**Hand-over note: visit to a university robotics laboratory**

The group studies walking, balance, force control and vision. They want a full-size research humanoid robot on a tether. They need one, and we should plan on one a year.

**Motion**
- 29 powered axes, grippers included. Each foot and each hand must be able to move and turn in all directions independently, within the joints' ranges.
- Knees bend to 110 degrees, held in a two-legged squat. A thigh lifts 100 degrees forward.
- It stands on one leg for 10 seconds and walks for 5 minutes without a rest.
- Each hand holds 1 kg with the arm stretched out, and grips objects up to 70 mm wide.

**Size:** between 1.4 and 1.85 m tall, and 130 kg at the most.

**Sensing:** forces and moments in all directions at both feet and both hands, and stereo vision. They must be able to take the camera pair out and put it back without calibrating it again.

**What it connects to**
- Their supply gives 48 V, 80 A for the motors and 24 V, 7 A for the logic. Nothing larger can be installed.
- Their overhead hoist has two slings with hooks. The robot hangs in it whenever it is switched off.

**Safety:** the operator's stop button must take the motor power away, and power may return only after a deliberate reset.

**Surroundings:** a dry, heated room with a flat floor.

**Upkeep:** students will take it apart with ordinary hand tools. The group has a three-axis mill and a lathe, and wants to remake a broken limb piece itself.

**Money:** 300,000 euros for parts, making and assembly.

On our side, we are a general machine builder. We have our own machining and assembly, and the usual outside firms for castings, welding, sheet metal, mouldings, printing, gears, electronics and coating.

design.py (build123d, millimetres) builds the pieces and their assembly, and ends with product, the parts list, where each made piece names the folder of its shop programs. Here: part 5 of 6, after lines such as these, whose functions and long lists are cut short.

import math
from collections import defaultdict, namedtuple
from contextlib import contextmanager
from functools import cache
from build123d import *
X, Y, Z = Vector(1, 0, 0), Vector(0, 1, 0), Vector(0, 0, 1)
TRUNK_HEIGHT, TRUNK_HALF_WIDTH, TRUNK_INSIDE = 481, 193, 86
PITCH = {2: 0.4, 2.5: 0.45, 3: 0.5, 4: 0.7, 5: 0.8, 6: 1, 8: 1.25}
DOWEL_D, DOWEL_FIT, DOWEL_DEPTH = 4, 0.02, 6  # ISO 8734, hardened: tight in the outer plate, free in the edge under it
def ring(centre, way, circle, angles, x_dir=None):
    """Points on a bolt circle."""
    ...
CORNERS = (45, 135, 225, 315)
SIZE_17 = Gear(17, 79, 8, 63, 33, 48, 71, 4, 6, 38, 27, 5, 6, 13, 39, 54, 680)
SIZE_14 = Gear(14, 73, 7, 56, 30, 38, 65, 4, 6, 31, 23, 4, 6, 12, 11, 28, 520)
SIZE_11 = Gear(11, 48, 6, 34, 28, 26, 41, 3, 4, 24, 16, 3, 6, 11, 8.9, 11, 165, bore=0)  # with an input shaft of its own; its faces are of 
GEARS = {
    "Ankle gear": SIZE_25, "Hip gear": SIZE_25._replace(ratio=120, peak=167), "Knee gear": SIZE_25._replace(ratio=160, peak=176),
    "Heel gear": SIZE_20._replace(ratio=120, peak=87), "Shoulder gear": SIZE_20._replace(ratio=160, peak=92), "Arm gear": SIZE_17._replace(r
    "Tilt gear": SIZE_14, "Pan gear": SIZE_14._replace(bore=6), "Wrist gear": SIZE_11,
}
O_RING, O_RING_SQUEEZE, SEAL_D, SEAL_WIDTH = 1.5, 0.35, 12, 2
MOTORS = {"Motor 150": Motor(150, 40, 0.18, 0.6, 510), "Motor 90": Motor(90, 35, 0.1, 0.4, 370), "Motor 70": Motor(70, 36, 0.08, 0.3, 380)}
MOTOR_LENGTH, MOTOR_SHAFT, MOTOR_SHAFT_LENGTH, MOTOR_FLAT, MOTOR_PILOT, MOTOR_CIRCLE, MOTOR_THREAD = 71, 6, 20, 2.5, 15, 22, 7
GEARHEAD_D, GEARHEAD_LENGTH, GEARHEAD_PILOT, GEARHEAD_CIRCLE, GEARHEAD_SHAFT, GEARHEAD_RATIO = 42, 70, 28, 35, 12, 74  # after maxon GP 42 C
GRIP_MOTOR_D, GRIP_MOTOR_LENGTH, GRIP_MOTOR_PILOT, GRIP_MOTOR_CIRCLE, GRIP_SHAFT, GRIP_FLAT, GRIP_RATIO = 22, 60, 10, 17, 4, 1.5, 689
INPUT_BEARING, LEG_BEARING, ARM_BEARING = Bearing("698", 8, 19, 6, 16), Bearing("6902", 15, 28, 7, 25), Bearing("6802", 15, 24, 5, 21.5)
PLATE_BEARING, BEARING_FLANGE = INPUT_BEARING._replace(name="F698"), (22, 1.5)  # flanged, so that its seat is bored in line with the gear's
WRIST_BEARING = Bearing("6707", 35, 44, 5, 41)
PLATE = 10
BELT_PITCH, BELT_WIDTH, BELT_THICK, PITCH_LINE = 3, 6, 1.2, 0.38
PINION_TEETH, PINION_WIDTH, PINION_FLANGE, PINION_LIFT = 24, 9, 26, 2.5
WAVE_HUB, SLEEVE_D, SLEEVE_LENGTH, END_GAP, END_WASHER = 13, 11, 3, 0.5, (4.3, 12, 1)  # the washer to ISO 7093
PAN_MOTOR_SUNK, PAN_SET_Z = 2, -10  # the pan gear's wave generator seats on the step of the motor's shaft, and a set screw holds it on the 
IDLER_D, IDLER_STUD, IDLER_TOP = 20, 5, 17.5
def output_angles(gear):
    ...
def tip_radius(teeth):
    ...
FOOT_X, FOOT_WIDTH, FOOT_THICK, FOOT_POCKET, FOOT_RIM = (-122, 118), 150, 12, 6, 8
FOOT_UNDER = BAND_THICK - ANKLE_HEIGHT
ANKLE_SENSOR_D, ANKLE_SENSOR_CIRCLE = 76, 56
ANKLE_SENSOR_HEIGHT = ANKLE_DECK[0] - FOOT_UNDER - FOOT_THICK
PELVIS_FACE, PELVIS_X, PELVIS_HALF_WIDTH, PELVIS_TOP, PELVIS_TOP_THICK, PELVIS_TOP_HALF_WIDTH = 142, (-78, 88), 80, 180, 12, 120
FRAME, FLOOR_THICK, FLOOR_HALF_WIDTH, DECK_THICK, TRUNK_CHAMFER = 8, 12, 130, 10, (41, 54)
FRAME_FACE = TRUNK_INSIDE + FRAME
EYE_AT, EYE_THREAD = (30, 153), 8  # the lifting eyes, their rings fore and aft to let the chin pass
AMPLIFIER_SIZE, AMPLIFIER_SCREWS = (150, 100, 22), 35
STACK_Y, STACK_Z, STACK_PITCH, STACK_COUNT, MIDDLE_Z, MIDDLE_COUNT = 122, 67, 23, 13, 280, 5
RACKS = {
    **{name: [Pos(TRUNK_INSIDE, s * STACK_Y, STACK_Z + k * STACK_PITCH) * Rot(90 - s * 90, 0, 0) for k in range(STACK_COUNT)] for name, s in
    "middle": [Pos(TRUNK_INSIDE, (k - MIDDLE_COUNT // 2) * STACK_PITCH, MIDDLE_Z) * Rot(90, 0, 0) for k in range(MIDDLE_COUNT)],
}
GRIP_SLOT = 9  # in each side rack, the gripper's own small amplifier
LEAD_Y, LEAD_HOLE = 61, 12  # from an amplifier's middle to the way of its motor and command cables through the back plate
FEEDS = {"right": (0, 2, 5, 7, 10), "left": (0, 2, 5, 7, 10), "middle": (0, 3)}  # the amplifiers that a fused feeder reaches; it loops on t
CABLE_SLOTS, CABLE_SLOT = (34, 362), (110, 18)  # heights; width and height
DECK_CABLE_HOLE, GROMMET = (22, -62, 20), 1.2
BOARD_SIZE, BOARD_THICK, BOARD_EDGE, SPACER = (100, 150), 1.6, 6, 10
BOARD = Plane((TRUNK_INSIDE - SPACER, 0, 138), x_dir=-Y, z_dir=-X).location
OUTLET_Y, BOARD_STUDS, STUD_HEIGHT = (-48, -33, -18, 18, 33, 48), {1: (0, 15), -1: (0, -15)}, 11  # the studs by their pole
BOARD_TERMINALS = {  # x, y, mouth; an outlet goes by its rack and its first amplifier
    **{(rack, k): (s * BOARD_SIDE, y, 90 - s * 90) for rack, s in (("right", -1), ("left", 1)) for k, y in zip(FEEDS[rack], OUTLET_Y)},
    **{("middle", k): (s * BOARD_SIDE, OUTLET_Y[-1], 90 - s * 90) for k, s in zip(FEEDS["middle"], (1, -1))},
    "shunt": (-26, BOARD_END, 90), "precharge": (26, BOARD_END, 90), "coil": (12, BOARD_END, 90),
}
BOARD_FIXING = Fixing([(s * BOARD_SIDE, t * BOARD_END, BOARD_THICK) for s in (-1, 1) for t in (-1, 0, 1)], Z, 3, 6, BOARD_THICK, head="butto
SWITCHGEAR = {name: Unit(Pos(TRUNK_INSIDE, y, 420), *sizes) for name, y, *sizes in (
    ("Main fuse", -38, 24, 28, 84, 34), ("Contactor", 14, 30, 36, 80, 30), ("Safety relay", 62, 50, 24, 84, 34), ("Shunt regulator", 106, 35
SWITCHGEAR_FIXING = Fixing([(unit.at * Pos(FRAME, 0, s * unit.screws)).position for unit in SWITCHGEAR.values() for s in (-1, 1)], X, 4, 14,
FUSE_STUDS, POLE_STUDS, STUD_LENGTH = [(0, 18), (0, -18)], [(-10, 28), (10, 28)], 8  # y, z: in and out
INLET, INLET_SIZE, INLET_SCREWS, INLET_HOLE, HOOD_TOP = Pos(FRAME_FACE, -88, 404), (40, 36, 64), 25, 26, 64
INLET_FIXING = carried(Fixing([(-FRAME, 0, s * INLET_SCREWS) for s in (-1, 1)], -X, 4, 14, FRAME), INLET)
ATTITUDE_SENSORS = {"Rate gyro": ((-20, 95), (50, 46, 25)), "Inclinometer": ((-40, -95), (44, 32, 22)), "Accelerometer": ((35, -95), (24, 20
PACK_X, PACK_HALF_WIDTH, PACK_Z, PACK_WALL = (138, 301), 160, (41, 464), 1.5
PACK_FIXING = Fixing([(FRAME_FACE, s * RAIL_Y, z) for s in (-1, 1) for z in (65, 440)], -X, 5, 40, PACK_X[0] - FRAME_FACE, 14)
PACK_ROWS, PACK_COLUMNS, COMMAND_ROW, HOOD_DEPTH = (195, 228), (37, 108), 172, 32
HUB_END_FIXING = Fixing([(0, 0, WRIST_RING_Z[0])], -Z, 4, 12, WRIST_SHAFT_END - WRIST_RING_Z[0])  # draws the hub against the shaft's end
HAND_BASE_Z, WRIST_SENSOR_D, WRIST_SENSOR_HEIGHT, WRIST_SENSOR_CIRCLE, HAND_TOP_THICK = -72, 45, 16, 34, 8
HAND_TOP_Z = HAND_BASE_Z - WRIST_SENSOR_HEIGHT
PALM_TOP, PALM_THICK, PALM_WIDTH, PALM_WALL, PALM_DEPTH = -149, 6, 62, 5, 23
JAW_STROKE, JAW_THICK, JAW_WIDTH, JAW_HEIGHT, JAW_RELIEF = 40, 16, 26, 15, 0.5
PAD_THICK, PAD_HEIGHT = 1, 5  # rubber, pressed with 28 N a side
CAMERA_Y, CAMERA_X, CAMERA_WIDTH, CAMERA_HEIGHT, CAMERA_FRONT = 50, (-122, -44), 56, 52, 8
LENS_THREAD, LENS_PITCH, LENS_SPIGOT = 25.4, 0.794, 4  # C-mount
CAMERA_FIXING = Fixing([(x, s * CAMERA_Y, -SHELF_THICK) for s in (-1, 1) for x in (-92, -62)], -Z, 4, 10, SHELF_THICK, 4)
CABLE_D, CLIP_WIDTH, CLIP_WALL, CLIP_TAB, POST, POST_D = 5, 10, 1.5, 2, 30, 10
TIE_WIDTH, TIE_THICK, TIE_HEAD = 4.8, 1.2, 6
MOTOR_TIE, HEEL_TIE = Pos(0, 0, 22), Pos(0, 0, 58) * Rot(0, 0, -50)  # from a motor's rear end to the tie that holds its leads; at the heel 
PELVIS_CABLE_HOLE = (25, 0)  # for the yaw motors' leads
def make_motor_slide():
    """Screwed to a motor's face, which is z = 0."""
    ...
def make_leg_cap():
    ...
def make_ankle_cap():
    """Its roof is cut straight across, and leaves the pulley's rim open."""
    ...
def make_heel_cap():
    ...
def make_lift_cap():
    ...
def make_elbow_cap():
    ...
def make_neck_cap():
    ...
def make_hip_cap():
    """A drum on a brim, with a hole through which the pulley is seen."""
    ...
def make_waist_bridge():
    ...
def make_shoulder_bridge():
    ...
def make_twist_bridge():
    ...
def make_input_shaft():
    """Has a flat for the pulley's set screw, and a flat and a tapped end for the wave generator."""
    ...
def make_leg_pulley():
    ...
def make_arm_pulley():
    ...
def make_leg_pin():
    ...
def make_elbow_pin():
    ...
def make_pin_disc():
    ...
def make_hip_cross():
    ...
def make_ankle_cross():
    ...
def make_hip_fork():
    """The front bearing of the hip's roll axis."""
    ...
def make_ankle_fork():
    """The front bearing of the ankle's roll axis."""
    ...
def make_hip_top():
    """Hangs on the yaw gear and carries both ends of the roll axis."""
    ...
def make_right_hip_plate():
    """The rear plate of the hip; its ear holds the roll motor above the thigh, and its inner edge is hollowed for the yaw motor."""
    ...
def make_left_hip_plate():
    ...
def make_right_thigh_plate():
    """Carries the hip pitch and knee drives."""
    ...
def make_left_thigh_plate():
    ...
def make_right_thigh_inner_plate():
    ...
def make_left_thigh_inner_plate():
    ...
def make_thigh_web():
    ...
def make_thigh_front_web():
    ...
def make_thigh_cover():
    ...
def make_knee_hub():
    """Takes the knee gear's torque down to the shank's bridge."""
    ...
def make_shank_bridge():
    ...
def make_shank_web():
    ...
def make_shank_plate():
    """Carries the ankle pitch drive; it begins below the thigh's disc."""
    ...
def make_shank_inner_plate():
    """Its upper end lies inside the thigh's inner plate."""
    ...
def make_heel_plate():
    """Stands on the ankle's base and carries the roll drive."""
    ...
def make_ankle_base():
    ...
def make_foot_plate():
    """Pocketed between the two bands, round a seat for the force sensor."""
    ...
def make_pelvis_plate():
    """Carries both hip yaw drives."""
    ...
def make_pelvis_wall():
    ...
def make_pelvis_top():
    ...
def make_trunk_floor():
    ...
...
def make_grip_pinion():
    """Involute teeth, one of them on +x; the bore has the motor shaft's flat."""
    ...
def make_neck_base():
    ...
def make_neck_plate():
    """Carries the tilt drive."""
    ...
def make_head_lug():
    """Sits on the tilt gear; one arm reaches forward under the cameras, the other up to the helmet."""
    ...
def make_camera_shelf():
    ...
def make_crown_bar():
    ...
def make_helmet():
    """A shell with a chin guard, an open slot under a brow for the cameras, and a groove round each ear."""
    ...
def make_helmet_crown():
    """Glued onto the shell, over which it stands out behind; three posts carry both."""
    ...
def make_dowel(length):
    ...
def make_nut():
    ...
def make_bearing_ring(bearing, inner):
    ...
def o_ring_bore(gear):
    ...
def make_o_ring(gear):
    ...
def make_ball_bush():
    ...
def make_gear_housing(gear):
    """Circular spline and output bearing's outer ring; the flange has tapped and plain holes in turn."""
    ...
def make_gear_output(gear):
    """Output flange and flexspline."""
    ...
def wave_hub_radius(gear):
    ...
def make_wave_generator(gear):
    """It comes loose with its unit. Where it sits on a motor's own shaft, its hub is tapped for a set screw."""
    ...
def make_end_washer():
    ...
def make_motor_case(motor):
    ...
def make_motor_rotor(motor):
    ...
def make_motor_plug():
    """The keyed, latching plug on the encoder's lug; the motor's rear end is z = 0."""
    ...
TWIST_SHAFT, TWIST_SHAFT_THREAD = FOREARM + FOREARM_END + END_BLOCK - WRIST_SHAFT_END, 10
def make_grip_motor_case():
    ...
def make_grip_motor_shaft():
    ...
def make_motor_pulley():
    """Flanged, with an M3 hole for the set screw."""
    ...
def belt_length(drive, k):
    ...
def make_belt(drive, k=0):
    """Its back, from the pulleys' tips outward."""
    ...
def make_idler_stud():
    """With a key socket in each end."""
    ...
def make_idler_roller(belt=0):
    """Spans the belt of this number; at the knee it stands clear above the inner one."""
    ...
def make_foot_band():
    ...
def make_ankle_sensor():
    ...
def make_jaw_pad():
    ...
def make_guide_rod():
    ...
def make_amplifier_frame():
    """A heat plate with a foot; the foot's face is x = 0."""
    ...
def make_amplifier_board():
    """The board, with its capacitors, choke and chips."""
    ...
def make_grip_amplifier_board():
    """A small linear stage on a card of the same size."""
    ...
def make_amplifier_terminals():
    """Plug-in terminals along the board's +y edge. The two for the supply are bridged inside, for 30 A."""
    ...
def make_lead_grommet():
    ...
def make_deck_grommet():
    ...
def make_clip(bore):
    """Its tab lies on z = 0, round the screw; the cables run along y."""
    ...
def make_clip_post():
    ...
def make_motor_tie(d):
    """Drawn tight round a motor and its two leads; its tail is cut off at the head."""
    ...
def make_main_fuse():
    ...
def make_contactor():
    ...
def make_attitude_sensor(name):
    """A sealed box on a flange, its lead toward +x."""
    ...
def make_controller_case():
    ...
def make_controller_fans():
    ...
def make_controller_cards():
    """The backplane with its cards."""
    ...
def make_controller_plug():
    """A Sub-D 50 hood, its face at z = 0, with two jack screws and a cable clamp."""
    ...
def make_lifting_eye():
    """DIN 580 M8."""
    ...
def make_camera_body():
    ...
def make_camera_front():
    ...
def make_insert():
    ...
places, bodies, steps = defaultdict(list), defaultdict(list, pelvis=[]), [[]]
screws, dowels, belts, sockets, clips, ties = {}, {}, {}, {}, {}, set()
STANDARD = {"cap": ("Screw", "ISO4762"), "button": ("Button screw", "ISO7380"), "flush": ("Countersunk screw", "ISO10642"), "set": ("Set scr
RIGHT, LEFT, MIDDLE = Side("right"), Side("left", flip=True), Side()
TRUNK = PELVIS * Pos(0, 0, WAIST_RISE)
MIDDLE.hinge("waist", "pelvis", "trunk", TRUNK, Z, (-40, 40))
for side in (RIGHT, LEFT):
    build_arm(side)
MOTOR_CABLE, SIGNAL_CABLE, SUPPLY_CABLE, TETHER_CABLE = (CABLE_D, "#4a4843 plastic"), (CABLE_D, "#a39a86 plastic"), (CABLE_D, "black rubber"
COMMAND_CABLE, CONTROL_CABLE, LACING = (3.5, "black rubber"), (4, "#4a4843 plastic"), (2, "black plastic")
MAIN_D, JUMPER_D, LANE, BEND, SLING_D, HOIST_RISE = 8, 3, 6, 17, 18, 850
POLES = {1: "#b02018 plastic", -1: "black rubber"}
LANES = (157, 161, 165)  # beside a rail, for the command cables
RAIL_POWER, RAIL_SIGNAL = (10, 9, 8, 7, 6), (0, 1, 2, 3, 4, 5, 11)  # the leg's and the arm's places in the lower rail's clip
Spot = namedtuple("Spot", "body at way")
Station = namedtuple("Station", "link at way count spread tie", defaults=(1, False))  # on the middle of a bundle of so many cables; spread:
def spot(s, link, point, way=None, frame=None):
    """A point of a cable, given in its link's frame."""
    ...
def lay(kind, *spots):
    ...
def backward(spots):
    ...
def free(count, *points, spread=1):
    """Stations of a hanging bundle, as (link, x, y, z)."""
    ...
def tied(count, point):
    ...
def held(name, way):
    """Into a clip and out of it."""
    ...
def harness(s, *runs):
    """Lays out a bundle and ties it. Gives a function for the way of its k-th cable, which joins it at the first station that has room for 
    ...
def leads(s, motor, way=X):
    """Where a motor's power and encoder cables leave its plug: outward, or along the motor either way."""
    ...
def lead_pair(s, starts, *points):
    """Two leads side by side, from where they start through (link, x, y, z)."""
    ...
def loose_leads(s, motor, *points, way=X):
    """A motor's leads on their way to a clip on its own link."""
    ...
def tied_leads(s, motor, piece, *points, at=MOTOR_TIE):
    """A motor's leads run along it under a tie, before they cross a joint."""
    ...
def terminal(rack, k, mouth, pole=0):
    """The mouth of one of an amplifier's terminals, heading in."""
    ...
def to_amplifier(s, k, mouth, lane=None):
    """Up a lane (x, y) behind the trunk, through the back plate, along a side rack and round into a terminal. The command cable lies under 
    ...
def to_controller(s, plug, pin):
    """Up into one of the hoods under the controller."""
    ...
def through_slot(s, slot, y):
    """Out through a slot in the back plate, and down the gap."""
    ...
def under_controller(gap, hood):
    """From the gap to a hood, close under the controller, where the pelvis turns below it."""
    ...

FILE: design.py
def wire_leg(s):
    limb = harness(
        s, held("heel", Z), free(1, ("foot", 122, 0, 76)),
        tied(3, ("foot", 142, 30, 114)), free(3, ("foot", 162, 42, 154), ("foot", 148, 48, 200), ("shank", 108, 54, -56), ("shank", 76, 58, -80), ("shank", 62, 54, -116), ("shank", 42, 34, -116)), held("shank", Z),
        free(5, ("shank", 52, 24, -46), ("shank", 92, 16, -20)), tied(5, ("thigh", 116, 2, -252)), free(5, ("thigh", 100, -14, -214), ("thigh", 66, -28, -190)), held("thigh", Z),
        free(11, ("thigh", 66, -28, -110)), tied(11, ("hip", 112, -18, -104)), free(11, ("pelvis", 168, 78, -122)))
    power = harness(s, free(5, ("pelvis", 232, 118, -112), ("pelvis", 232, 170, -20)), tied(5, ("trunk", 178, 200, -112)), free(5, ("trunk", 124, 200, -16)))
    signal = harness(s, free(6, ("pelvis", 250, 72, -96), spread=2), tied(6, ("pelvis", 312, 62, -20)), free(6, ("trunk", 296, 52, -118), ("trunk", 246, 42, -48), spread=2))
    rail, plug = harness(s, held("lower rail", Z)), (PACK_ROWS[1], PACK_COLUMNS[0])
    socket = spot(s, "foot", (0.6 * ANKLE_SENSOR_D, 0, FOOT_UNDER + FOOT_THICK + 0.4 * ANKLE_SENSOR_HEIGHT), X)
    lay(SIGNAL_CABLE, socket, spot(s, "foot", (96, -4, -88)), spot(s, "foot", (118, -9, -44)), *limb(0), *signal(0), *to_controller(s, plug, 0))
    pairs = [
        tied_leads(s, "ankle roll motor", "Motor 150", ("foot", 84, 22, 103), ("foot", 112, 24, 103), at=HEEL_TIE),
        loose_leads(s, "ankle pitch motor", ("shank", 52, -2, -132), ("shank", 50, 22, -122)),
        loose_leads(s, "knee motor", ("thigh", 46, -24, -190)),
        loose_leads(s, "knee motor 2", ("thigh", 28, 4, -166), ("thigh", 40, 2, -192), ("thigh", 48, -14, -200), ("thigh", 53, -31, -182)),
        loose_leads(s, "hip pitch motor", ("thigh", 50, 0, -112), ("thigh", 84, 2, -152), ("thigh", 76, -14, -192), ("thigh", 57, -30, -180)),
    ]
    for k, (motor, encoder) in enumerate(pairs):
        lay(MOTOR_CABLE, *motor, *limb(2 * k + 1), *power(k), *rail(RAIL_POWER[k]), *to_amplifier(s, k, "motor", (FRAME_FACE + 14 + 2 * k, STACK_Y + LEAD_Y + 2 * k) if k else None))
        lay(SIGNAL_CABLE, *encoder, *limb(2 * k + 2), *signal(k + 1), *to_controller(s, plug, k + 1))

def wire_hip(s):
    """The roll motor's leads cross the yaw axis to the pelvis, and the yaw motor's come up through its plate; then all four cross the waist."""
    pelvis = harness(s, held("pelvis side", X), free(2, ("pelvis", 92, 120, 162), ("pelvis", 98, 92, 162)), held("pelvis rear", -Y), free(4, ("pelvis", 108, 26, 160)))
    power = harness(s, free(2, ("pelvis", 146, 12, 162), ("trunk", 150, 40, -14), ("trunk", 116, 50, 4)), held("back", Y), free(2, ("trunk", 106, 120, 7), ("trunk", 114, 152, 7)))
    signal = harness(s, free(2, ("pelvis", 150, 14, 152), ("trunk", 204, 52, -50), ("trunk", 200, 100, -30)))
    x, y = PELVIS_CABLE_HOLE
    roll = tied_leads(s, "hip roll motor", "Motor 150", ("hip", 58, 114, 113), ("hip", 56, 134, 138), ("pelvis", 22, 208, 166), ("pelvis", 22, 166, 168), ("pelvis", 40, 137, 164))
    yaw = loose_leads(s, "hip yaw motor", ("pelvis", -75, 30, 86), ("pelvis", -52, 44, 104), ("pelvis", -20, 24, 108), way=Z)
    for row, way in enumerate(yaw):
        way += [spot(s, "pelvis", (x + (row - 0.5) * CABLE_D + end * 2, y + LANE / 2, PELVIS_FACE + (end - 1) * PLATE / 2)) for end in (-1, 1)]
        way += [spot(s, "pelvis", Vector(p) - Z * (row - 0.5) * LANE) for p in ((44, 12, 158), (64, 42, 156), (62, 86, 156), (80, 104, 157), (98, 86, 160))]
    for k, (motor, encoder) in enumerate((roll, yaw)):
        lane = (FRAME_FACE + 22 + LANE * k, LANES[-1] + LANE)
        lay(MOTOR_CABLE, *motor, *pelvis(2 * k), *power(k), spot(s, "trunk", (*lane, 32), Z), *to_amplifier(s, 5 + k, "motor", lane))
        lay(SIGNAL_CABLE, *encoder, *pelvis(2 * k + 1), *signal(k), *to_controller(s, (PACK_ROWS[0], PACK_COLUMNS[1]), 3 + k))


def wire_arm(s):
    limb = harness(
        s, held("hand", Z), free(5, ("hand", 50, 12, 12), ("forearm", 104, 4, -232)), tied(5, ("forearm", 120, 0, -190)), free(5, ("forearm", 80, 6, -166), ("forearm", 44, 12, -150)), held("forearm", Z),
        free(7, ("forearm", 54, 10, -76), ("elbow fork", 72, 10, -48), ("elbow fork", 120, 16, -22)), tied(9, ("elbow fork", 142, 16, 46)),
        free(9, ("upper arm", 160, -8, -124), ("upper arm", 138, -38, -80), ("upper arm", 92, -50, -68), ("upper arm", 58, -32, -79)), held("arm", Y),
        free(9, ("upper arm", 62, 38, -88)), tied(13, ("upper arm", 108, 54, -130)),
        free(13, ("upper arm", 156, -10, -232), ("trunk", 214, 280, 158), ("trunk", 186, 228, 114), ("trunk", 130, 202, 138)), held("upper rail", Z))
    gap = harness(s, free(7, ("trunk", 124, 192, 230), ("trunk", 150, 184, 236), ("trunk", 164, 178, 208), ("trunk", 150, 176, 156), ("trunk", 126, 186, 96)))
    tail = harness(s, free(7, ("trunk", 126, 208, -14)), tied(7, ("trunk", 166, 204, -130)), free(7, ("trunk", 208, 164, -200), ("trunk", 236, 122, -130), ("trunk", 230, 111, -50), spread=1.6))
    rail, plug = harness(s, held("lower rail", Z)), (PACK_ROWS[1], PACK_COLUMNS[1])
    down = lambda k: [*gap(k), *backward(rail(RAIL_SIGNAL[k])), *tail(k), *to_controller(s, plug, k)]
    socket = spot(s, "hand", (0.6 * WRIST_SENSOR_D, 0, HAND_TOP_Z + 0.4 * WRIST_SENSOR_HEIGHT), X)
    lay(SIGNAL_CABLE, socket, spot(s, "hand", (47, 8, -64)), *limb(0), *down(0))
    gripper = [[spot(s, "hand", (GRIP_MOTOR_D / 2, y, PALM_TOP + GRIP_MOTOR_LENGTH - 14), X)] for y in (-3, 3)]
    pairs = {  # by their amplifiers
        7: loose_leads(s, "wrist pitch motor", ("hand", 44, -52, -26), ("hand", 58, -26, -52), ("hand", 46, 0, -62), ("hand", 35, 12, -48)),
        GRIP_SLOT: lead_pair(s, gripper, *[("hand", *p) for p in ((36, 0, -116), (50, 0, -146), (76, 0, -154), (90, 0, -126), (72, 6, -86), (42, 12, -56))]),
        8: loose_leads(s, "forearm twist motor", ("forearm", 8, 54, -74), ("forearm", 24, 56, -120), ("forearm", 36, 52, -152), ("forearm", 42, 34, -166), ("forearm", 40, 16, -148)),
        10: tied_leads(s, "elbow motor", "Motor 150", ("elbow fork", 94, 10, 34)),
        11: tied_leads(s, "arm twist motor", "Motor 90", ("upper arm", 34, 78, -76), ("upper arm", 70, 66, -102)),
        12: tied_leads(s, "shoulder lift motor", "Motor 150", ("yoke", 50, -48, 118), ("yoke", 86, -18, 94), ("yoke", 94, 26, 38), ("upper arm", 86, 54, -30), ("upper arm", 88, 58, -86)),
    }
    for n, (k, (motor, encoder)) in enumerate(pairs.items()):
        lay(MOTOR_CABLE, *motor, *limb(2 * n + 1), *to_amplifier(s, k, "motor", (FRAME_FACE + 2 * k, STACK_Y + LEAD_Y + k % 2 * LANE) if k > 7 else None))
        lay(SIGNAL_CABLE, *encoder, *limb(2 * n + 2), *down(n + 1))


def in_trunk(s, *points):
    return [spot(s, "trunk", p) for p in points]


def board_terminal(name, side):
    """A wire's way out of one of the power board's terminal blocks."""
    x, y, mouth = BOARD_TERMINALS[name]
    return spot(MIDDLE, "trunk", (5.3, side * 2.54, BOARD_THICK + 6), X, TRUNK * BOARD * Pos(x, y, 0) * Rot(0, 0, mouth))


def switchgear_terminal(name, y, z):
    """The end of a stud or the mouth of a block, heading out."""
    unit = SWITCHGEAR[name]
    return spot(MIDDLE, "trunk", (-unit.depth - STUD_LENGTH, y, z), -X, TRUNK * unit.at)


def from_inlet(y, z):
    """Out of the tether socket's back, into the trunk."""
    return [spot(MIDDLE, "trunk", (x, y, z), -X, TRUNK * INLET) for x in (0, -FRAME)]


def arch(start, end):
    """A half turn between two terminals that face forward."""
    a, b = (Vector(min(start.at.X, end.at.X), p.at.Y, p.at.Z) for p in (start, end))
    way = [start, start._replace(at=a), Spot("trunk", (a + b - X * (b - a).length) / 2, (b - a).normalized()), *backward([end, end._replace(at=b)])]
    return [p for p, before in zip(way, [None, *way]) if not before or (p.at - before.at).length > 1]


RACK_GAP, RACK_FRONT = STACK_Y - AMPLIFIER_SIZE[1] / 2 - 7.5, TRUNK_INSIDE - AMPLIFIER_SIZE[0] - 10  # where wires pass the side racks: within, and in front


def wire_racks():
    """A feeder runs along the racks' inner side and round their front to its first amplifier, and loops on from there."""
    for rack, firsts in FEEDS.items():
        for first, end in zip(firsts, [*firsts[1:], len(RACKS[rack])]):
            for pole, finish in POLES.items():
                for k in range(first, end - 1):
                    a, b = terminal(rack, k, "48 V on", pole), terminal(rack, k + 1, "48 V in", pole)
                    lay((JUMPER_D, finish), *backward([a]), Spot("trunk", (a.at + b.at) / 2 - a.way * (STACK_PITCH / 2 + 2), None), b)
                start, inlet = board_terminal((rack, first), -pole), terminal(rack, first, "48 V in", pole)
                s, z = RIGHT if start.at.Y > 0 else LEFT, inlet.at.Z - TRUNK.position.Z
                gap, front = RACK_GAP + pole * JUMPER_D / 2, RACK_FRONT + pole * JUMPER_D / 2
                along = spot(s, "trunk", (50, gap, start.at.Z - TRUNK.position.Z), -X)
                if rack == "middle":
                    route = [spot(s, "trunk", (-28, gap, height), Z) for height in (260, z + 4)]
                    route.append(Spot("trunk", (route[-1].at + inlet.at) / 2 + Z * (inlet.at - route[-1].at).length / 2, None))
                else:
                    route = [spot(s, "trunk", (front + 14, gap, z + pole * 2), -X), *[spot(s, "trunk", (front, y, z + pole * 2), Y) for y in (gap + 14, abs(inlet.at.Y) + 2)]]
                    route.append(Spot("trunk", Vector((front + inlet.at.X) / 2, inlet.at.Y, inlet.at.Z) - inlet.way * 14.5, X))
                lay((JUMPER_D, finish), start, along, *route, inlet)


def wire_commands():
    """One cable to each amplifier: nine of a side rack's from the outer plug, the rest from the inner one."""
    inner, outer = ((COMMAND_ROW, y) for y in PACK_COLUMNS)
    for s in (RIGHT, LEFT):
        for k in range(STACK_COUNT):
            x, y = lane = FRAME_FACE + 12 + 1.4 * k, LANES[k % len(LANES)]
            plug = to_controller(s, outer, k) if k < 9 else to_controller(s, inner, k - 4)
            dip = spot(s, "trunk", ((x + plug[0].at.X) / 2 + 6, (y + abs(plug[0].at.Y)) / 2 + 6, -22 - 1.5 * k))
            lay(COMMAND_CABLE, *backward(plug), dip, spot(s, "trunk", (x, y, 10), Z), *to_amplifier(s, k, "command", lane))
    for k, (s, lane, pin) in enumerate(((LEFT, 38, 0), (LEFT, 29, 1), (LEFT, 3, 2), (RIGHT, 21, 1), (RIGHT, 37, 0))):
        start = backward([terminal("middle", k, "command")])
        lay(COMMAND_CABLE, *start, spot(s, "trunk", (48, (abs(start[0].at.Y) + lane) / 2, CABLE_SLOTS[1])), *under_controller(through_slot(s, 1, lane), to_controller(s, inner, pin)))


def wire_supply():
    m, inner = MIDDLE, (COMMAND_ROW, PACK_COLUMNS[0])

    def to_stud(s, pole):
        x, y = BOARD_STUDS[pole]
        stud = spot(m, "trunk", (x, y, BOARD_THICK + STUD_HEIGHT), -Z, TRUNK * BOARD)
        z = stud.at.Z - TRUNK.position.Z
        return [*[spot(s, "trunk", (8, RACK_GAP, height), -Z) for height in (345, 222)], spot(s, "trunk", (4, 34, z + 22)), stud._replace(at=stud.at - X * 22), stud]

    plus = from_inlet(6, 3)
    lay((MAIN_D, POLES[1]), plus[0], *arch(plus[1], switchgear_terminal("Main fuse", *FUSE_STUDS[0])))
    lay((MAIN_D, POLES[1]), *arch(switchgear_terminal("Main fuse", *FUSE_STUDS[1]), switchgear_terminal("Contactor", *POLE_STUDS[0])))
    lay((MAIN_D, POLES[1]), switchgear_terminal("Contactor", *POLE_STUDS[1]), spot(m, "trunk", (12, 42, 420)), *to_stud(RIGHT, 1))
    lay((MAIN_D, POLES[-1]), *from_inlet(-6, 3), spot(m, "trunk", (34, -86, 392)), *to_stud(LEFT, -1))
    for pole, finish in POLES.items():
        across = [spot(m, "trunk", (x + pole * 2, y, 223), Y) for x, y in ((68, 37 - pole * 2.5), (66, 53))]
        up = [spot(m, "trunk", (62 + pole * 2, RACK_GAP, z), Z) for z in (235, 345)]
        end = switchgear_terminal("Shunt regulator", pole * 3, -36)
        lay((JUMPER_D, finish), board_terminal("shunt", -pole), *across, *up, spot(m, "trunk", (22, 88 + pole * 3, 370)), *backward([end]))
    relay = lambda y, z: switchgear_terminal("Safety relay", y, z)
    over = lambda *points: in_trunk(m, *points)
    lay((JUMPER_D, POLES[1]), switchgear_terminal("Main fuse", 0, 0), *over((26, -34, 385), (20, 10, 370), (6, 50, 384)), *backward([relay(-5, -16)]))
    lay((JUMPER_D, POLES[1]), relay(5, -16), *over((2, 64, 380), (22, 20, 362), (50, -50, 358)), *[spot(LEFT, "trunk", (56, RACK_GAP, z), -Z) for z in (335, 235)],
        *[spot(m, "trunk", (x, y, 223), Y) for x, y in ((61, -53), (67, -35))], *backward([board_terminal("precharge", 1)]))
    lay(CONTROL_CABLE, *arch(relay(0, 16), switchgear_terminal("Contactor", 0, -20))[:2], *backward([switchgear_terminal("Contactor", 0, -20)]))  # coil and mirror contact
    lay(CONTROL_CABLE, *from_inlet(0, -7), *over((40, -72, 430), (28, -30, 462), (21, 14, 464), (2, 42, 460)), *backward([relay(0, 32)]))  # 24 V, stop and reset buttons, second contactor's coil and mirror contact
    lay(CONTROL_CABLE, relay(0, -32), *over((8, 46, 374), (34, 31, 363)), *under_controller(through_slot(RIGHT, 1, 29), to_controller(RIGHT, inner, 2)))  # state and watchdog
    lay(CONTROL_CABLE, board_terminal("coil", 0), *over((54, -12, 227), (39, -12, 210), (36, -16, 150), (56, -12, 70)),
        *under_controller(through_slot(m, 0, -9), to_controller(LEFT, inner, 3)))  # the precharge relay's coil
    for k in (0, 1):  # the controller's 24 V and the host's link
        start = spot(m, "trunk", (INLET_SIZE[0] * 2 / 3, (k - 0.5) * 2 * LANE, -INLET_SIZE[2] / 4), Vector(INLET_SIZE[2] / 2, 0, -INLET_SIZE[0] * 2 / 3 - 24), TRUNK * INLET)
        lay((SUPPLY_CABLE, SIGNAL_CABLE)[k], start, *under_controller([spot(m, "trunk", (130, start.at.Y, 350), -Z)], to_controller(LEFT, (PACK_ROWS[0], PACK_COLUMNS[0]), 7 + k)))


def wire_trunk():
    m, inner, at = MIDDLE, (PACK_ROWS[0], PACK_COLUMNS[0]), in_trunk
    for s, k in ((RIGHT, MIDDLE_COUNT - 1), (LEFT, 0)):
        power, encoder = leads(s, "shoulder swing motor")
        lay(MOTOR_CABLE, power, *at(s, (-8, 54, 370)), terminal("middle", k, "motor"))
        lay(SIGNAL_CABLE, encoder, *at(s, (20, 48, 370)), *under_controller(through_slot(s, 1, 45), to_controller(s, inner, 1)))
    power, encoder = leads(m, "waist motor", -Z)
    lay(MOTOR_CABLE, power, *at(m, (-72, 12, 215), (-90, 21, 322), (-66, 21, 366), (-22, 21, 364)), terminal("middle", 3, "motor"))
    lay(SIGNAL_CABLE, encoder, *at(m, (-10, 0, 180), (42, 0, 150), (58, 8, 66)), *under_controller(through_slot(m, 0, 9), to_controller(RIGHT, inner, 2)))
    power, encoder = leads(m, "neck pan motor", -Z)
    lay(MOTOR_CABLE, power, terminal("middle", 2, "motor"))
    lay(SIGNAL_CABLE, encoder, *at(m, (5, 0, 360)), *under_controller(through_slot(m, 1, 9), to_controller(RIGHT, inner, 3)))
    for k, ((x, y), size) in enumerate(ATTITUDE_SENSORS.values()):
        s, lane = (RIGHT if y > 0 else LEFT), 33 - 12 * (k == 2)
        start = spot(m, "trunk", (x + size[0] / 2, y, FLOOR_THICK + 14), X) if k < 2 else spot(m, "trunk", (x, y + size[1] / 2, FLOOR_THICK + 14), Y)
        lay(SIGNAL_CABLE, start, *at(s, *[(38, 72, 33)] * (k == 0), *[(15, 72, 38)] * (k == 1), (60, lane + 14, 32)), *under_controller(through_slot(s, 0, lane), to_controller(s, inner, 4 + k)))


def wire_neck():
    """The cameras' cables and the tilt motor's leads share a loop on the deck, which rolls round the pan gear for half a turn each way."""
    m, (x, y, _) = MIDDLE, DECK_CABLE_HOLE
    on_deck = lambda *points: free(4, *[("trunk", x, y, TRUNK_HEIGHT + z) for x, y, z in points])
    loop = harness(m, held("neck", -Z), free(4, ("neck", 35, 34, 21), ("neck", 14, 49, 13)), on_deck((-26, 48, 12), (-48, 68, 10), (-28, 90, 8), (34, 78, 8), (68, 34, 8)), held("deck", -Y),
                   on_deck((60, -48, 18), (38, -62, 24)), [Station("trunk", Vector(x, y, TRUNK_HEIGHT - z), -Z, 4) for z in (0, DECK_THICK)])
    motor, encoder = loose_leads(m, "neck tilt motor", ("neck", 30, -22, 68), ("neck", 35, 2, 82), ("neck", 35, 23, 72), way=Z)
    lay(MOTOR_CABLE, *motor, *loop(0), *in_trunk(m, (10, -36, 385)), terminal("middle", 1, "motor"))
    lay(SIGNAL_CABLE, *encoder, *loop(1), *in_trunk(m, (30, -40, 385)), *under_controller(through_slot(m, 1, -21), to_controller(LEFT, (PACK_ROWS[0], PACK_COLUMNS[0]), 3)))
    for k, side in enumerate((-1, 1), 2):
        start = spot(m, "head", (CAMERA_X[1], side * (CAMERA_Y + 24), 30), X)
        inside = [spot(m, "head", p) for p in ((10, side * 75, 40), (62, side * 52, 20), (80, side * 20 + 10, -22))]
        socket = backward(from_inlet(side * 7, -6))
        lay(SIGNAL_CABLE, start, *inside, spot(m, "neck", (48, 26 + side * 3, 84)), *loop(k), *in_trunk(m, (26, -68 + side * 4, 432), (52, -84 + side * 7, 400)), *socket)


def wire_tether():
    """The tether and the two slings go up to the laboratory's hoist. While the slings are hooked on, the controller keeps the neck's pan within 60 degrees."""
    x, y, z = INLET.position + Vector(INLET_SIZE[0] - INLET_SIZE[1] / 2, 0, HOOD_TOP)
    tether = harness(MIDDLE, [Station("trunk", Vector(x, y, z), Z, 5, 2)], free(5, ("trunk", 135, y, 565), ("trunk", 163, y, 645), spread=2.2),
                     free(5, ("trunk", 162, y, 735), ("trunk", 120, y, HOIST_RISE), spread=3))
    for k in range(5):  # the thin ones are the cameras'
        lay(SIGNAL_CABLE if k % 2 else TETHER_CABLE, *tether(k))
    for s in (RIGHT, LEFT):
        lay((SLING_D, "black rubber"), *[spot(s, "trunk", (*EYE_AT, z), Z) for z in (TRUNK_HEIGHT + 36, HOIST_RISE)])


for side in (RIGHT, LEFT):
    wire_leg(side)
    wire_hip(side)
    wire_arm(side)
wire_racks()
wire_commands()
wire_supply()
wire_trunk()
wire_neck()
wire_tether()


# ================================================================ parts list
BRIGHT, BLACK, STEEL = "aluminium", "black plastic", "steel"


def made(name, material="aluminium 7075-T6", finish=BRIGHT):
    return {"folder": name.lower().replace(" ", "_"), "material": material, "finish": finish}


def bought(name, finish, grams, material="steel C45", threads=()):
    return {"bought": name, "finish": finish, "material": material, "grams": round(grams, 1), **({"threads": list(threads)} if threads else {})}


def threads(points, way, d, depth, male=False, pitch=None):
    return [{"male": male, "d": d, "pitch": pitch or PITCH[d], "from": list(Vector(p)), "to": list(Vector(p) - way * depth)} for p in points]


def sensor_threads(height, circle, angles, d, depth):
    return threads(ring((0, 0, height), Z, circle, angles), Z, d, depth) + threads(ring((0, 0, 0), -Z, circle, angles), -Z, d, depth)


def parts_list():
    aluminium, plastic = "aluminium 6061-T6", "PA6"
    pieces = {name: {"bought": f"{STANDARD[head][1]} M{d}x{length}", "finish": "blackened steel"} for name, (head, d, length) in screws.items()}
    pieces.update({name: bought(f"hardened dowel pin ISO 8734, {DOWEL_D} m6 x {length}", STEEL, 0.1 * length, "hardened shaft steel") for name, length in dowels.items()})
    pieces.update({f"O-ring {o_ring_bore(g)}": {"bought": f"ORING {o_ring_bore(g)}x{O_RING}", "finish": "black rubber"} for g in GEARS.values()})
    pieces.update({name: bought(f"rubber-lined cable P-clip DIN 3016, {bore} x {CLIP_WIDTH}", "black rubber", 2 + bore / 4, "steel DC01") for name, bore in clips.items()})
    pieces.update({name: bought(f"cable tie {TIE_WIDTH} x 200", BLACK, 1, plastic) for name in ties})
    for b in (INPUT_BEARING, LEG_BEARING, ARM_BEARING):
        pieces.update({f"Bearing {b.name} {part} ring": {"bought": f"BEARING {b.name}"} for part in ("inner", "outer")})
    pieces.update({f"Bearing F698 {part} ring": bought("sealed flanged ball bearing F698-2RS 8 x 19 x 6", STEEL, grams, "bearing steel 100Cr6") for part, grams in (("inner", 2.5), ("outer", 6))})
    pieces.update({f"Bearing 6707 {part} ring": bought("sealed ball bearing 6707-2RS 35 x 44 x 5", STEEL, grams, "bearing steel 100Cr6") for part, grams in (("inner", 6), ("outer", 9))})
    for name, g in GEARS.items():
        unit = f"strain wave reducer unit, size {g.size}, {g.ratio}:1, faces as CSF-2UH, rigid wave generator bored to order {g.bore} mm with a flat" if g.bore else f"strain wave reducer, size {g.size}, {g.ratio}:1, with input shaft"
        flange = ring((0, 0, 0), Z, g.circle, [(k + 0.5) * 360 / g.holes for k in range(g.holes)])
        pieces[f"{name} housing"] = bought(unit, STEEL, 0.68 * g.grams, threads=threads(flange, Z, g.bolt, g.flange_t))
        pieces[f"{name} output"] = bought(unit, STEEL, 0.22 * g.grams, threads=threads(ring((0, 0, -g.length), -Z, g.out_circle, output_angles(g)), -Z, g.out_bolt, g.out_t - 1))
        set_screw = threads([(wave_hub_radius(g), 0, PAN_SET_Z)] * (g.bore == MOTOR_SHAFT), X, 3, wave_hub_radius(g) - MOTOR_FLAT)
        pieces[f"{name} wave generator"] = bought(unit, STEEL, 0.1 * g.grams, threads=set_screw)
    for name, m in MOTORS.items():
        unit = f"brushed DC motor, {m.d} mm, 48 V {m.watts} W, with optical encoder of 500 lines"
        pieces[f"{name} case"] = bought(unit, "black paint", 0.75 * m.grams, threads=threads(ring((0, 0, 0), Z, MOTOR_CIRCLE, range(0, 360, 60)), Z, 3, MOTOR_THREAD))
        pieces[f"{name} rotor"] = bought(unit, STEEL, 0.24 * m.grams)
        pieces[f"{name} plug"] = bought(unit, "#2f5fb5 plastic", 0.01 * m.grams, plastic)
    unit = f"DC gear motor 48 V 70 W with {GEARHEAD_D} mm planetary gearhead {GEARHEAD_RATIO}:1 and encoder"
    pieces["Twist motor case"] = bought(unit, "black paint", 780, threads=threads(ring((0, 0, 0), Z, GEARHEAD_CIRCLE, CORNERS), Z, 4, 10))
    pieces["Twist motor shaft"] = bought(unit, STEEL, 32, threads=threads([(0, 0, TWIST_SHAFT)], Z, HUB_END_FIXING.d, TWIST_SHAFT_THREAD))
    pieces["Twist motor plug"] = bought(unit, "#2f5fb5 plastic", 4, plastic)
    unit = f"DC gear motor 48 V 4 W with {GRIP_MOTOR_D} mm planetary gearhead {GRIP_RATIO}:1 and encoder"
    pieces["Grip motor case"] = bought(unit, "#7a2a30 paint", 70, threads=threads(ring((0, 0, 0), Z, GRIP_MOTOR_CIRCLE, (90, 270)), Z, 2.5, 5))
    pieces["Grip motor shaft"] = bought(unit, STEEL, 4)
    for name, (drive, k) in belts.items():
        length = belt_length(drive, k)
        pieces[name] = bought(f"timing belt HTD {length}-3M-{BELT_WIDTH}", "black rubber", length * 0.015, "rubber")
    for name, width, grams in (("Idler", 15, 12), ("Knee idler", 7, 6)):
        unit = f"belt idler 20 x {width} on an M5 stud, with ball bearings"
        pieces[f"{name} stud"] = bought(unit, STEEL, 12, threads=threads([(0, 0, 0)], Z, IDLER_STUD, PLATE, male=True))
        pieces[f"{name} roller"] = bought(unit, BRIGHT, grams, aluminium)
    for name, unit, finish, grams, material in (
            ("Main fuse", "fuse holder 58 V with an 80 A bolt-down fuse and a 5 A branch fuse", BLACK, 90, plastic),
            ("Contactor", "contactor 48 V 100 A with mirror contact, coil 24 V 6 W with its suppressor", BLACK, 260, plastic),
            ("Safety relay", "two-channel safety relay 24 V with monitored reset, contacts 6 A", "#d8b820 plastic", 160, plastic),
            ("Shunt regulator", "shunt regulator module, 54 V, with its 2.7 ohm brake resistor, 1 kW for 5 s", BRIGHT, 240, aluminium)):
        pieces[name] = bought(unit, finish, grams, material, threads([(0, 0, s * SWITCHGEAR[name].screws) for s in (-1, 1)], X, SWITCHGEAR_FIXING.d, 8))
    for name, unit, grams in (("Amplifier", "four-quadrant servo amplifier 48 V 10 A, good for 70 V", 160),
                              ("Grip amplifier", "linear four-quadrant servo amplifier 48 V 0.25 A with its own 1 A fuse, good for 60 V", 70)):
        pieces[f"{name} frame"] = bought(unit, BRIGHT, 200, aluminium, threads([(0, s * AMPLIFIER_SCREWS, 0) for s in (-1, 1)], X, 4, 11))
        pieces[f"{name} board"], pieces[f"{name} terminals"] = bought(unit, "#1f6b3a plastic", grams, "FR4"), bought(unit, "#d8d8cc plastic", 40, plastic)
    unit = "modular real-time controller 24 V 150 W in its expansion box"
    pieces["Controller case"] = bought(unit, "#b4b6ae paint", 6000, "steel DC01", threads([(PACK_X[0], y, z) for _, y, z in PACK_FIXING.points], -X, PACK_FIXING.d, 12))
    pieces["Controller cards"], pieces["Controller fans"] = bought(unit, "#1f6b3a plastic", 3800, "FR4"), bought(unit, BLACK, 700, "ABS")
    pieces["Controller plug"] = bought(unit, "zinc steel", 60, "zinc")
    unit = "FireWire camera 640 x 480, 12 V 2 W, with lens"
    mount = lambda male: threads([(CAMERA_X[0], 0, CAMERA_HEIGHT / 2)], -X, LENS_THREAD, LENS_SPIGOT + 2 * (not male), male, LENS_PITCH)
    pieces["Camera body"] = bought(unit, "#2b86b0 paint", 210, aluminium, mount(False) + threads([(x, 0, 0) for x, y, _ in CAMERA_FIXING.points if y > 0], -Z, CAMERA_FIXING.d, 9))
    pieces["Camera front"] = bought(unit, "black paint", 70, aluminium, mount(True))
    unit = "modular tether connector, 2 poles of 48 V 100 A, 16 of 10 A and two FireWire inserts, keyed, in an angled housing with a cable clamp"
    pieces["Tether socket"] = bought(unit, "black paint", 180, "zinc", threads([(0, 0, s * INLET_SCREWS) for s in (-1, 1)], -X, INLET_FIXING.d, 8))
    pieces["Tether plug"] = bought(unit, "black paint", 140, "zinc")
    pieces.update({
        "Lead grommet": bought("cable grommet for a 12 mm hole", "black rubber", 0.6, "rubber"),
        "Deck grommet": bought("cable grommet for a 20 mm hole", "black rubber", 1.2, "rubber"),
        "Slot grommet": bought("cable grommet for a 110 x 18 slot", "black rubber", 4, "rubber"),
        "Shaft sleeve": bought(f"ground spacer sleeve {INPUT_BEARING.bore} x {SLEEVE_D} x {SLEEVE_LENGTH}", STEEL, 1),
        "End washer": bought("large washer ISO 7093 M4", "zinc steel", 0.8),
        "Shaft seal": bought("lip seal 6 x 12 x 2, NBR", "black rubber", 0.3, "rubber"),
        "Ball bush": bought("linear ball bearing LM5UU 5 x 10 x 15", STEEL, 4, "bearing steel 100Cr6"),
        "Clip post": bought(f"round spacer {POST_D} x {POST} for M4", BRIGHT, 5, aluminium),
        "Spacer": bought("hexagon spacer M3 x 10, tapped through", "brass", 1.5, "brass C360", threads([(0, 0, 0)], Z, BOARD_FIXING.d, SPACER)),
        "Rate gyro": bought("three-axis rate gyro sensor, 150 degrees a second, 12 V", "black paint", 100, aluminium),
        "Inclinometer": bought("two-axis inclinometer sensor, 30 degrees, 12 V", "black paint", 60, aluminium),
        "Accelerometer": bought("three-axis acceleration sensor, 2 g, 12 V", "black paint", 25, aluminium),
        "Motor pulley": bought("timing pulley HTD 24-3M-6, flanged, 6 mm bore", BRIGHT, 8, aluminium, threads([(tip_radius(PINION_TEETH), 0, PINION_WIDTH / 2)], X, 3, 8)),
        "Nut M5": {"bought": "ISO4032 M5"}, "Insert M4": {"bought": "INSERT M4x8"},
        "Foot band": bought("flat rubber band 20 x 2", "black rubber", 15, "rubber"),
        "Jaw pad": bought(f"self-adhesive rubber strip {PAD_HEIGHT} x {PAD_THICK} x {JAW_WIDTH}", "black rubber", 0.2, "rubber"),
        "Guide rod": bought("ground shaft 5 f6 x 122, hardened", STEEL, 18, "hardened shaft steel"),
        "Lifting eye": bought("eye bolt DIN 580 M8", "zinc steel", 60, threads=threads([(0, 0, 0)], Z, EYE_THREAD, 13, male=True)),
        "Ankle sensor": bought("six-axis force and torque sensor, 1980 N, 60 N m", STEEL, 910, aluminium, sensor_threads(ANKLE_SENSOR_HEIGHT, ANKLE_SENSOR_CIRCLE, CORNERS, 6, 13)),
        "Wrist sensor": bought("six-axis force and torque sensor, 200 N, 5 N m", "grey paint", 92, aluminium, sensor_threads(WRIST_SENSOR_HEIGHT, WRIST_SENSOR_CIRCLE, (0, 90, 180, 270), 3, 7)),
    })
    others = {
        **dict.fromkeys(["Input shaft", "Leg pin", "Elbow pin", "Pin disc"], ("stainless steel 303", "stainless steel")),
        **dict.fromkeys(["Side panel", "Thigh cover"], ("stainless steel 304", "stainless steel")),
        **dict.fromkeys(["Front frame", "Back plate"], (aluminium, BRIGHT)),
        "Pack rail": (aluminium, "black paint"), "Rack": ("brass C360", "brass"), "Grip pinion": ("steel C45", STEEL),
        "Power board": ("FR4", "#1f6b3a plastic"), **dict.fromkeys(["Helmet", "Helmet crown"], ("PA12", "#9c978a paint")), "Chest cover": ("ABS", "#9c978a paint"),
    }
    return {name: pieces.get(name) or made(name, *others.get(name, ())) for name in places}


def stride(lifted, planted, turn, grip):
    leg = lambda side, hip, knee, roll, yaw: {f"{side} hip pitch": hip, f"{side} knee": knee, f"{side} ankle pitch": -hip - knee,
                                              f"{side} hip roll": roll, f"{side} ankle roll": roll, f"{side} hip yaw": yaw}
    return {**leg(lifted, -48, 72, 7, 14), **leg(planted, -4, 24, -4, 0), f"{lifted} shoulder swing": -18, f"{planted} shoulder swing": 28,
            "waist": turn, "left gripper": grip, "right gripper": grip}


def hands(swing, lift, twist, elbow, roll, pitch, grip):
    values = {"shoulder swing": swing, "shoulder lift": lift, "arm twist": twist, "elbow": elbow, "forearm twist": roll, "wrist pitch": pitch, "gripper": grip}
    return {f"{side} {joint}": value for side in ("left", "right") for joint, value in values.items()}


STANCE = {f"{side} {joint}": value for side in ("left", "right")
          for joint, value in {"hip pitch": -14, "knee": 28, "ankle pitch": -14, "hip roll": 0, "ankle roll": 0, "hip yaw": 0}.items()}
SHOW = [
    {"move": stride("left", "right", 10, 50), "seconds": 1},
    {"move": stride("right", "left", -10, 110), "seconds": 1.2},
    {"move": {**STANCE, **hands(50, 22, 20, 20, 90, 30, 120), "waist": 30, "neck pan": 25, "neck tilt": -15}, "seconds": 1.5},
    {"move": hands(50, 22, 20, 20, 90, 30, 60), "seconds": 1},
    {"move": {**hands(75, 8, -10, 60, 0, 55, 60), "waist": -25, "neck pan": -35, "neck tilt": 15}, "seconds": 1.5},
]


def copies(name, part):
    return [place * part for place in places[name]]


if __name__ == "__main__":
    assembly = Compound(children=[
        *copies("Pelvis plate", make_pelvis_plate()),  # Pelvis plate
        *copies("Input shaft", make_input_shaft()),  # Input shaft
        *copies("Leg pulley", make_leg_pulley()),  # Leg pulley
        *copies("Leg cap", make_leg_cap()),  # Leg cap
        *copies("Pelvis wall", make_pelvis_wall()),  # Pelvis wall
        *copies("Trunk floor", make_trunk_floor()),  # Trunk floor
        *copies("Waist plate", make_waist_plate()),  # Waist plate
        *copies("Arm pulley", make_arm_pulley()),  # Arm pulley
        *copies("Waist bridge", make_waist_bridge()),  # Waist bridge
        *copies("Motor slide", make_motor_slide()),  # Motor slide
        *copies("Pelvis top", make_pelvis_top()),  # Pelvis top
        *copies("Hip top", make_hip_top()),  # Hip top
        *copies("Ankle base", make_ankle_base()),  # Ankle base
        *copies("Foot plate", make_foot_plate()),  # Foot plate
        *copies("Heel plate", make_heel_plate()),  # Heel plate
        *copies("Heel cap", make_heel_cap()),  # Heel cap
        *copies("Ankle cross", make_ankle_cross()),  # Ankle cross
        *copies("Leg pin", make_leg_pin()),  # Leg pin
        *copies("Pin disc", make_pin_disc()),  # Pin disc
        *copies("Ankle fork", make_ankle_fork()),  # Ankle fork
        *copies("Shank plate", make_shank_plate()),  # Shank plate
        *copies("Ankle cap", make_ankle_cap()),  # Ankle cap
        *copies("Shank bridge", make_shank_bridge()),  # Shank bridge
        *copies("Knee hub", make_knee_hub()),  # Knee hub
        *copies("Shank web", make_shank_web()),  # Shank web
        *copies("Right thigh plate", make_right_thigh_plate()),  # Right thigh plate
        *copies("Hip cap", make_hip_cap()),  # Hip cap
        *copies("Thigh web", make_thigh_web()),  # Thigh web
        *copies("Thigh front web", make_thigh_front_web()),  # Thigh front web
        *copies("Shank inner plate", make_shank_inner_plate()),  # Shank inner plate
        *copies("Right hip plate", make_right_hip_plate()),  # Right hip plate
        *copies("Hip cross", make_hip_cross()),  # Hip cross
        *copies("Right thigh inner plate", make_right_thigh_inner_plate()),  # Right thigh inner plate
        *copies("Thigh cover", make_thigh_cover()),  # Thigh cover
        *copies("Hip fork", make_hip_fork()),  # Hip fork
        *copies("Left thigh plate", make_left_thigh_plate()),  # Left thigh plate
        *copies("Left hip plate", make_left_hip_plate()),  # Left hip plate
        *copies("Left thigh inner plate", make_left_thigh_inner_plate()),  # Left thigh inner plate
        *copies("Back plate", make_back_plate()),  # Back plate
        *copies("Power board", make_power_board()),  # Power board
        *copies("Shoulder plate", make_shoulder_plate()),  # Shoulder plate
        *copies("Shoulder bridge", make_shoulder_bridge()),  # Shoulder bridge
        *copies("Trunk deck", make_trunk_deck()),  # Trunk deck
        *copies("Pack rail", make_pack_rail()),  # Pack rail
        *copies("Front frame", make_front_frame()),  # Front frame
        *copies("Side panel", make_side_panel()),  # Side panel
        *copies("Chest cover", make_chest_cover()),  # Chest cover
        *copies("Yoke base", make_yoke_base()),  # Yoke base
        *copies("Right lift plate", make_right_lift_plate()),  # Right lift plate
        *copies("Lift cap", make_lift_cap()),  # Lift cap

        *copies("Shoulder drum", make_shoulder_drum()),  # Shoulder drum
        *copies("Shoulder lid", make_shoulder_lid()),  # Shoulder lid
        *copies("Arm tube", make_arm_tube()),  # Arm tube
        *copies("Twist plate", make_twist_plate()),  # Twist plate
        *copies("Twist bridge", make_twist_bridge()),  # Twist bridge
        *copies("Twist pointer", make_twist_pointer()),  # Twist pointer
        *copies("Elbow base", make_elbow_base()),  # Elbow base
        *copies("Forearm end", make_forearm_end()),  # Forearm end
        *copies("Forearm spine", make_forearm_spine()),  # Forearm spine
        *copies("Forearm side", make_forearm_side()),  # Forearm side
        *copies("Forearm skin", make_forearm_skin()),  # Forearm skin
        *copies("Hand base", make_hand_base()),  # Hand base
        *copies("Hand top", make_hand_top()),  # Hand top
        *copies("Hand side", make_hand_side()),  # Hand side
        *copies("Palm", make_palm()),  # Palm
        *copies("Grip pinion", make_grip_pinion()),  # Grip pinion
        *copies("Jaw", make_jaw()),  # Jaw
        *copies("Rack", make_rack()),  # Rack
        *copies("Hand plate", make_hand_plate()),  # Hand plate
        *copies("Wrist hub", make_wrist_hub()),  # Wrist hub
        *copies("Right elbow plate", make_right_elbow_plate()),  # Right elbow plate
        *copies("Elbow cap", make_elbow_cap()),  # Elbow cap
        *copies("Elbow pin", make_elbow_pin()),  # Elbow pin
        *copies("Elbow cheek", make_elbow_cheek()),  # Elbow cheek
        *copies("Yoke cheek", make_yoke_cheek()),  # Yoke cheek
        *copies("Left lift plate", make_left_lift_plate()),  # Left lift plate
        *copies("Left elbow plate", make_left_elbow_plate()),  # Left elbow plate
        *copies("Neck base", make_neck_base()),  # Neck base
        *copies("Neck plate", make_neck_plate()),  # Neck plate
        *copies("Neck cap", make_neck_cap()),  # Neck cap
        *copies("Head lug", make_head_lug()),  # Head lug
        *copies("Camera shelf", make_camera_shelf()),  # Camera shelf
        *copies("Crown bar", make_crown_bar()),  # Crown bar
        *copies("Helmet crown", make_helmet_crown()),  # Helmet crown
        *copies("Helmet", make_helmet()),  # Helmet
        *copies("Accelerometer", make_attitude_sensor("Accelerometer")),  # Accelerometer
        *copies("Amplifier board", make_amplifier_board()),  # Amplifier board
        *copies("Amplifier frame", make_amplifier_frame()),  # Amplifier frame
        *copies("Amplifier terminals", make_amplifier_terminals()),  # Amplifier terminals
        *copies("Ankle gear housing", make_gear_housing(GEARS["Ankle gear"])),  # Ankle gear housing
        *copies("Ankle gear output", make_gear_output(GEARS["Ankle gear"])),  # Ankle gear output
        *copies("Ankle gear wave generator", make_wave_generator(GEARS["Ankle gear"])),  # Ankle gear wave generator
        *copies("Ankle pitch belt", make_belt(*belts["Ankle pitch belt"])),  # Ankle pitch belt
        *copies("Ankle roll belt", make_belt(*belts["Ankle roll belt"])),  # Ankle roll belt
        *copies("Ankle sensor", make_ankle_sensor()),  # Ankle sensor
        *copies("Arm gear housing", make_gear_housing(GEARS["Arm gear"])),  # Arm gear housing
        *copies("Arm gear output", make_gear_output(GEARS["Arm gear"])),  # Arm gear output
        *copies("Arm gear wave generator", make_wave_generator(GEARS["Arm gear"])),  # Arm gear wave generator
        *copies("Arm twist belt", make_belt(*belts["Arm twist belt"])),  # Arm twist belt
        *copies("Ball bush", make_ball_bush()),  # Ball bush
        *copies("Bearing 6707 inner ring", make_bearing_ring(WRIST_BEARING, inner=True)),  # Bearing 6707 inner ring
        *copies("Bearing 6707 outer ring", make_bearing_ring(WRIST_BEARING, inner=False)),  # Bearing 6707 outer ring
        *copies("Bearing 6802 inner ring", make_bearing_ring(ARM_BEARING, inner=True)),  # Bearing 6802 inner ring
        *copies("Bearing 6802 outer ring", make_bearing_ring(ARM_BEARING, inner=False)),  # Bearing 6802 outer ring
        *copies("Bearing 6902 inner ring", make_bearing_ring(LEG_BEARING, inner=True)),  # Bearing 6902 inner ring
        *copies("Bearing 6902 outer ring", make_bearing_ring(LEG_BEARING, inner=False)),  # Bearing 6902 outer ring
        *copies("Bearing 698 inner ring", make_bearing_ring(INPUT_BEARING, inner=True)),  # Bearing 698 inner ring
        *copies("Bearing 698 outer ring", make_bearing_ring(INPUT_BEARING, inner=False)),  # Bearing 698 outer ring
        *copies("Bearing F698 inner ring", make_bearing_ring(PLATE_BEARING, inner=True)),  # Bearing F698 inner ring
        *copies("Bearing F698 outer ring", make_bearing_ring(PLATE_BEARING, inner=False)),  # Bearing F698 outer ring
        *copies("Camera body", make_camera_body()),  # Camera body
        *copies("Camera front", make_camera_front()),  # Camera front
        *copies("Clip 5", make_clip(clips["Clip 5"])),  # Clip 5
        *copies("Clip 10", make_clip(clips["Clip 10"])),  # Clip 10
        *copies("Clip 12", make_clip(clips["Clip 12"])),  # Clip 12
        *copies("Clip 13", make_clip(clips["Clip 13"])),  # Clip 13
        *copies("Clip 15", make_clip(clips["Clip 15"])),  # Clip 15
        *copies("Clip 18", make_clip(clips["Clip 18"])),  # Clip 18
        *copies("Clip 19", make_clip(clips["Clip 19"])),  # Clip 19
        *copies("Clip 21", make_clip(clips["Clip 21"])),  # Clip 21
        *copies("Clip post", make_clip_post()),  # Clip post
        *copies("Contactor", make_contactor()),  # Contactor
        *copies("Controller cards", make_controller_cards()),  # Controller cards
        *copies("Controller case", make_controller_case()),  # Controller case
        *copies("Controller fans", make_controller_fans()),  # Controller fans
        *copies("Controller plug", make_controller_plug()),  # Controller plug
        *copies("Deck grommet", make_deck_grommet()),  # Deck grommet
        *copies("Dowel 4x12", make_dowel(dowels["Dowel 4x12"])),  # Dowel 4x12
        *copies("Dowel 4x14", make_dowel(dowels["Dowel 4x14"])),  # Dowel 4x14
        *copies("Dowel 4x16", make_dowel(dowels["Dowel 4x16"])),  # Dowel 4x16
        *copies("Dowel 4x18", make_dowel(dowels["Dowel 4x18"])),  # Dowel 4x18
        *copies("Dowel 4x32", make_dowel(dowels["Dowel 4x32"])),  # Dowel 4x32
        *copies("Elbow belt", make_belt(*belts["Elbow belt"])),  # Elbow belt
        *copies("End washer", make_end_washer()),  # End washer
        *copies("Foot band", make_foot_band()),  # Foot band
        *copies("Grip amplifier board", make_grip_amplifier_board()),  # Grip amplifier board
        *copies("Grip amplifier frame", make_amplifier_frame()),  # Grip amplifier frame
        *copies("Grip amplifier terminals", make_amplifier_terminals()),  # Grip amplifier terminals
        *copies("Grip motor case", make_grip_motor_case()),  # Grip motor case
        *copies("Grip motor shaft", make_grip_motor_shaft()),  # Grip motor shaft
        *copies("Guide rod", make_guide_rod()),  # Guide rod
        *copies("Heel gear housing", make_gear_housing(GEARS["Heel gear"])),  # Heel gear housing
        *copies("Heel gear output", make_gear_output(GEARS["Heel gear"])),  # Heel gear output
        *copies("Heel gear wave generator", make_wave_generator(GEARS["Heel gear"])),  # Heel gear wave generator
        *copies("Hip gear housing", make_gear_housing(GEARS["Hip gear"])),  # Hip gear housing
        *copies("Hip gear output", make_gear_output(GEARS["Hip gear"])),  # Hip gear output
        *copies("Hip gear wave generator", make_wave_generator(GEARS["Hip gear"])),  # Hip gear wave generator
        *copies("Hip pitch belt", make_belt(*belts["Hip pitch belt"])),  # Hip pitch belt
        *copies("Hip roll belt", make_belt(*belts["Hip roll belt"])),  # Hip roll belt
        *copies("Hip yaw belt", make_belt(*belts["Hip yaw belt"])),  # Hip yaw belt
        *copies("Idler roller", make_idler_roller()),  # Idler roller
        *copies("Idler stud", make_idler_stud()),  # Idler stud
        *copies("Inclinometer", make_attitude_sensor("Inclinometer")),  # Inclinometer
        *copies("Insert M4", make_insert()),  # Insert M4
        *copies("Jaw pad", make_jaw_pad()),  # Jaw pad
        *copies("Knee belt", make_belt(*belts["Knee belt"])),  # Knee belt
        *copies("Knee gear housing", make_gear_housing(GEARS["Knee gear"])),  # Knee gear housing
        *copies("Knee gear output", make_gear_output(GEARS["Knee gear"])),  # Knee gear output
        *copies("Knee gear wave generator", make_wave_generator(GEARS["Knee gear"])),  # Knee gear wave generator
        *copies("Knee idler roller", make_idler_roller(belt=1)),  # Knee idler roller
        *copies("Knee idler stud", make_idler_stud()),  # Knee idler stud
        *copies("Knee outer belt", make_belt(*belts["Knee outer belt"])),  # Knee outer belt
        *copies("Lead grommet", make_lead_grommet()),  # Lead grommet
        *copies("Lifting eye", make_lifting_eye()),  # Lifting eye
        *copies("Main fuse", make_main_fuse()),  # Main fuse
        *copies("Motor 150 case", make_motor_case(MOTORS["Motor 150"])),  # Motor 150 case
        *copies("Motor 150 plug", make_motor_plug()),  # Motor 150 plug
        *copies("Motor 150 rotor", make_motor_rotor(MOTORS["Motor 150"])),  # Motor 150 rotor
        *copies("Motor 70 case", make_motor_case(MOTORS["Motor 70"])),  # Motor 70 case
        *copies("Motor 70 plug", make_motor_plug()),  # Motor 70 plug
        *copies("Motor 70 rotor", make_motor_rotor(MOTORS["Motor 70"])),  # Motor 70 rotor
        *copies("Motor 90 case", make_motor_case(MOTORS["Motor 90"])),  # Motor 90 case
        *copies("Motor 90 plug", make_motor_plug()),  # Motor 90 plug
        *copies("Motor 90 rotor", make_motor_rotor(MOTORS["Motor 90"])),  # Motor 90 rotor
        *copies("Motor pulley", make_motor_pulley()),  # Motor pulley
        *copies("Motor tie 35", make_motor_tie(35)),  # Motor tie 35
        *copies("Motor tie 40", make_motor_tie(40)),  # Motor tie 40
        *copies("Neck tilt belt", make_belt(*belts["Neck tilt belt"])),  # Neck tilt belt
        *copies("Nut M5", make_nut()),  # Nut M5
        *copies("O-ring 23", make_o_ring(SIZE_11)),  # O-ring 23
        *copies("O-ring 35", make_o_ring(SIZE_14)),  # O-ring 35
        *copies("O-ring 45", make_o_ring(SIZE_17)),  # O-ring 45
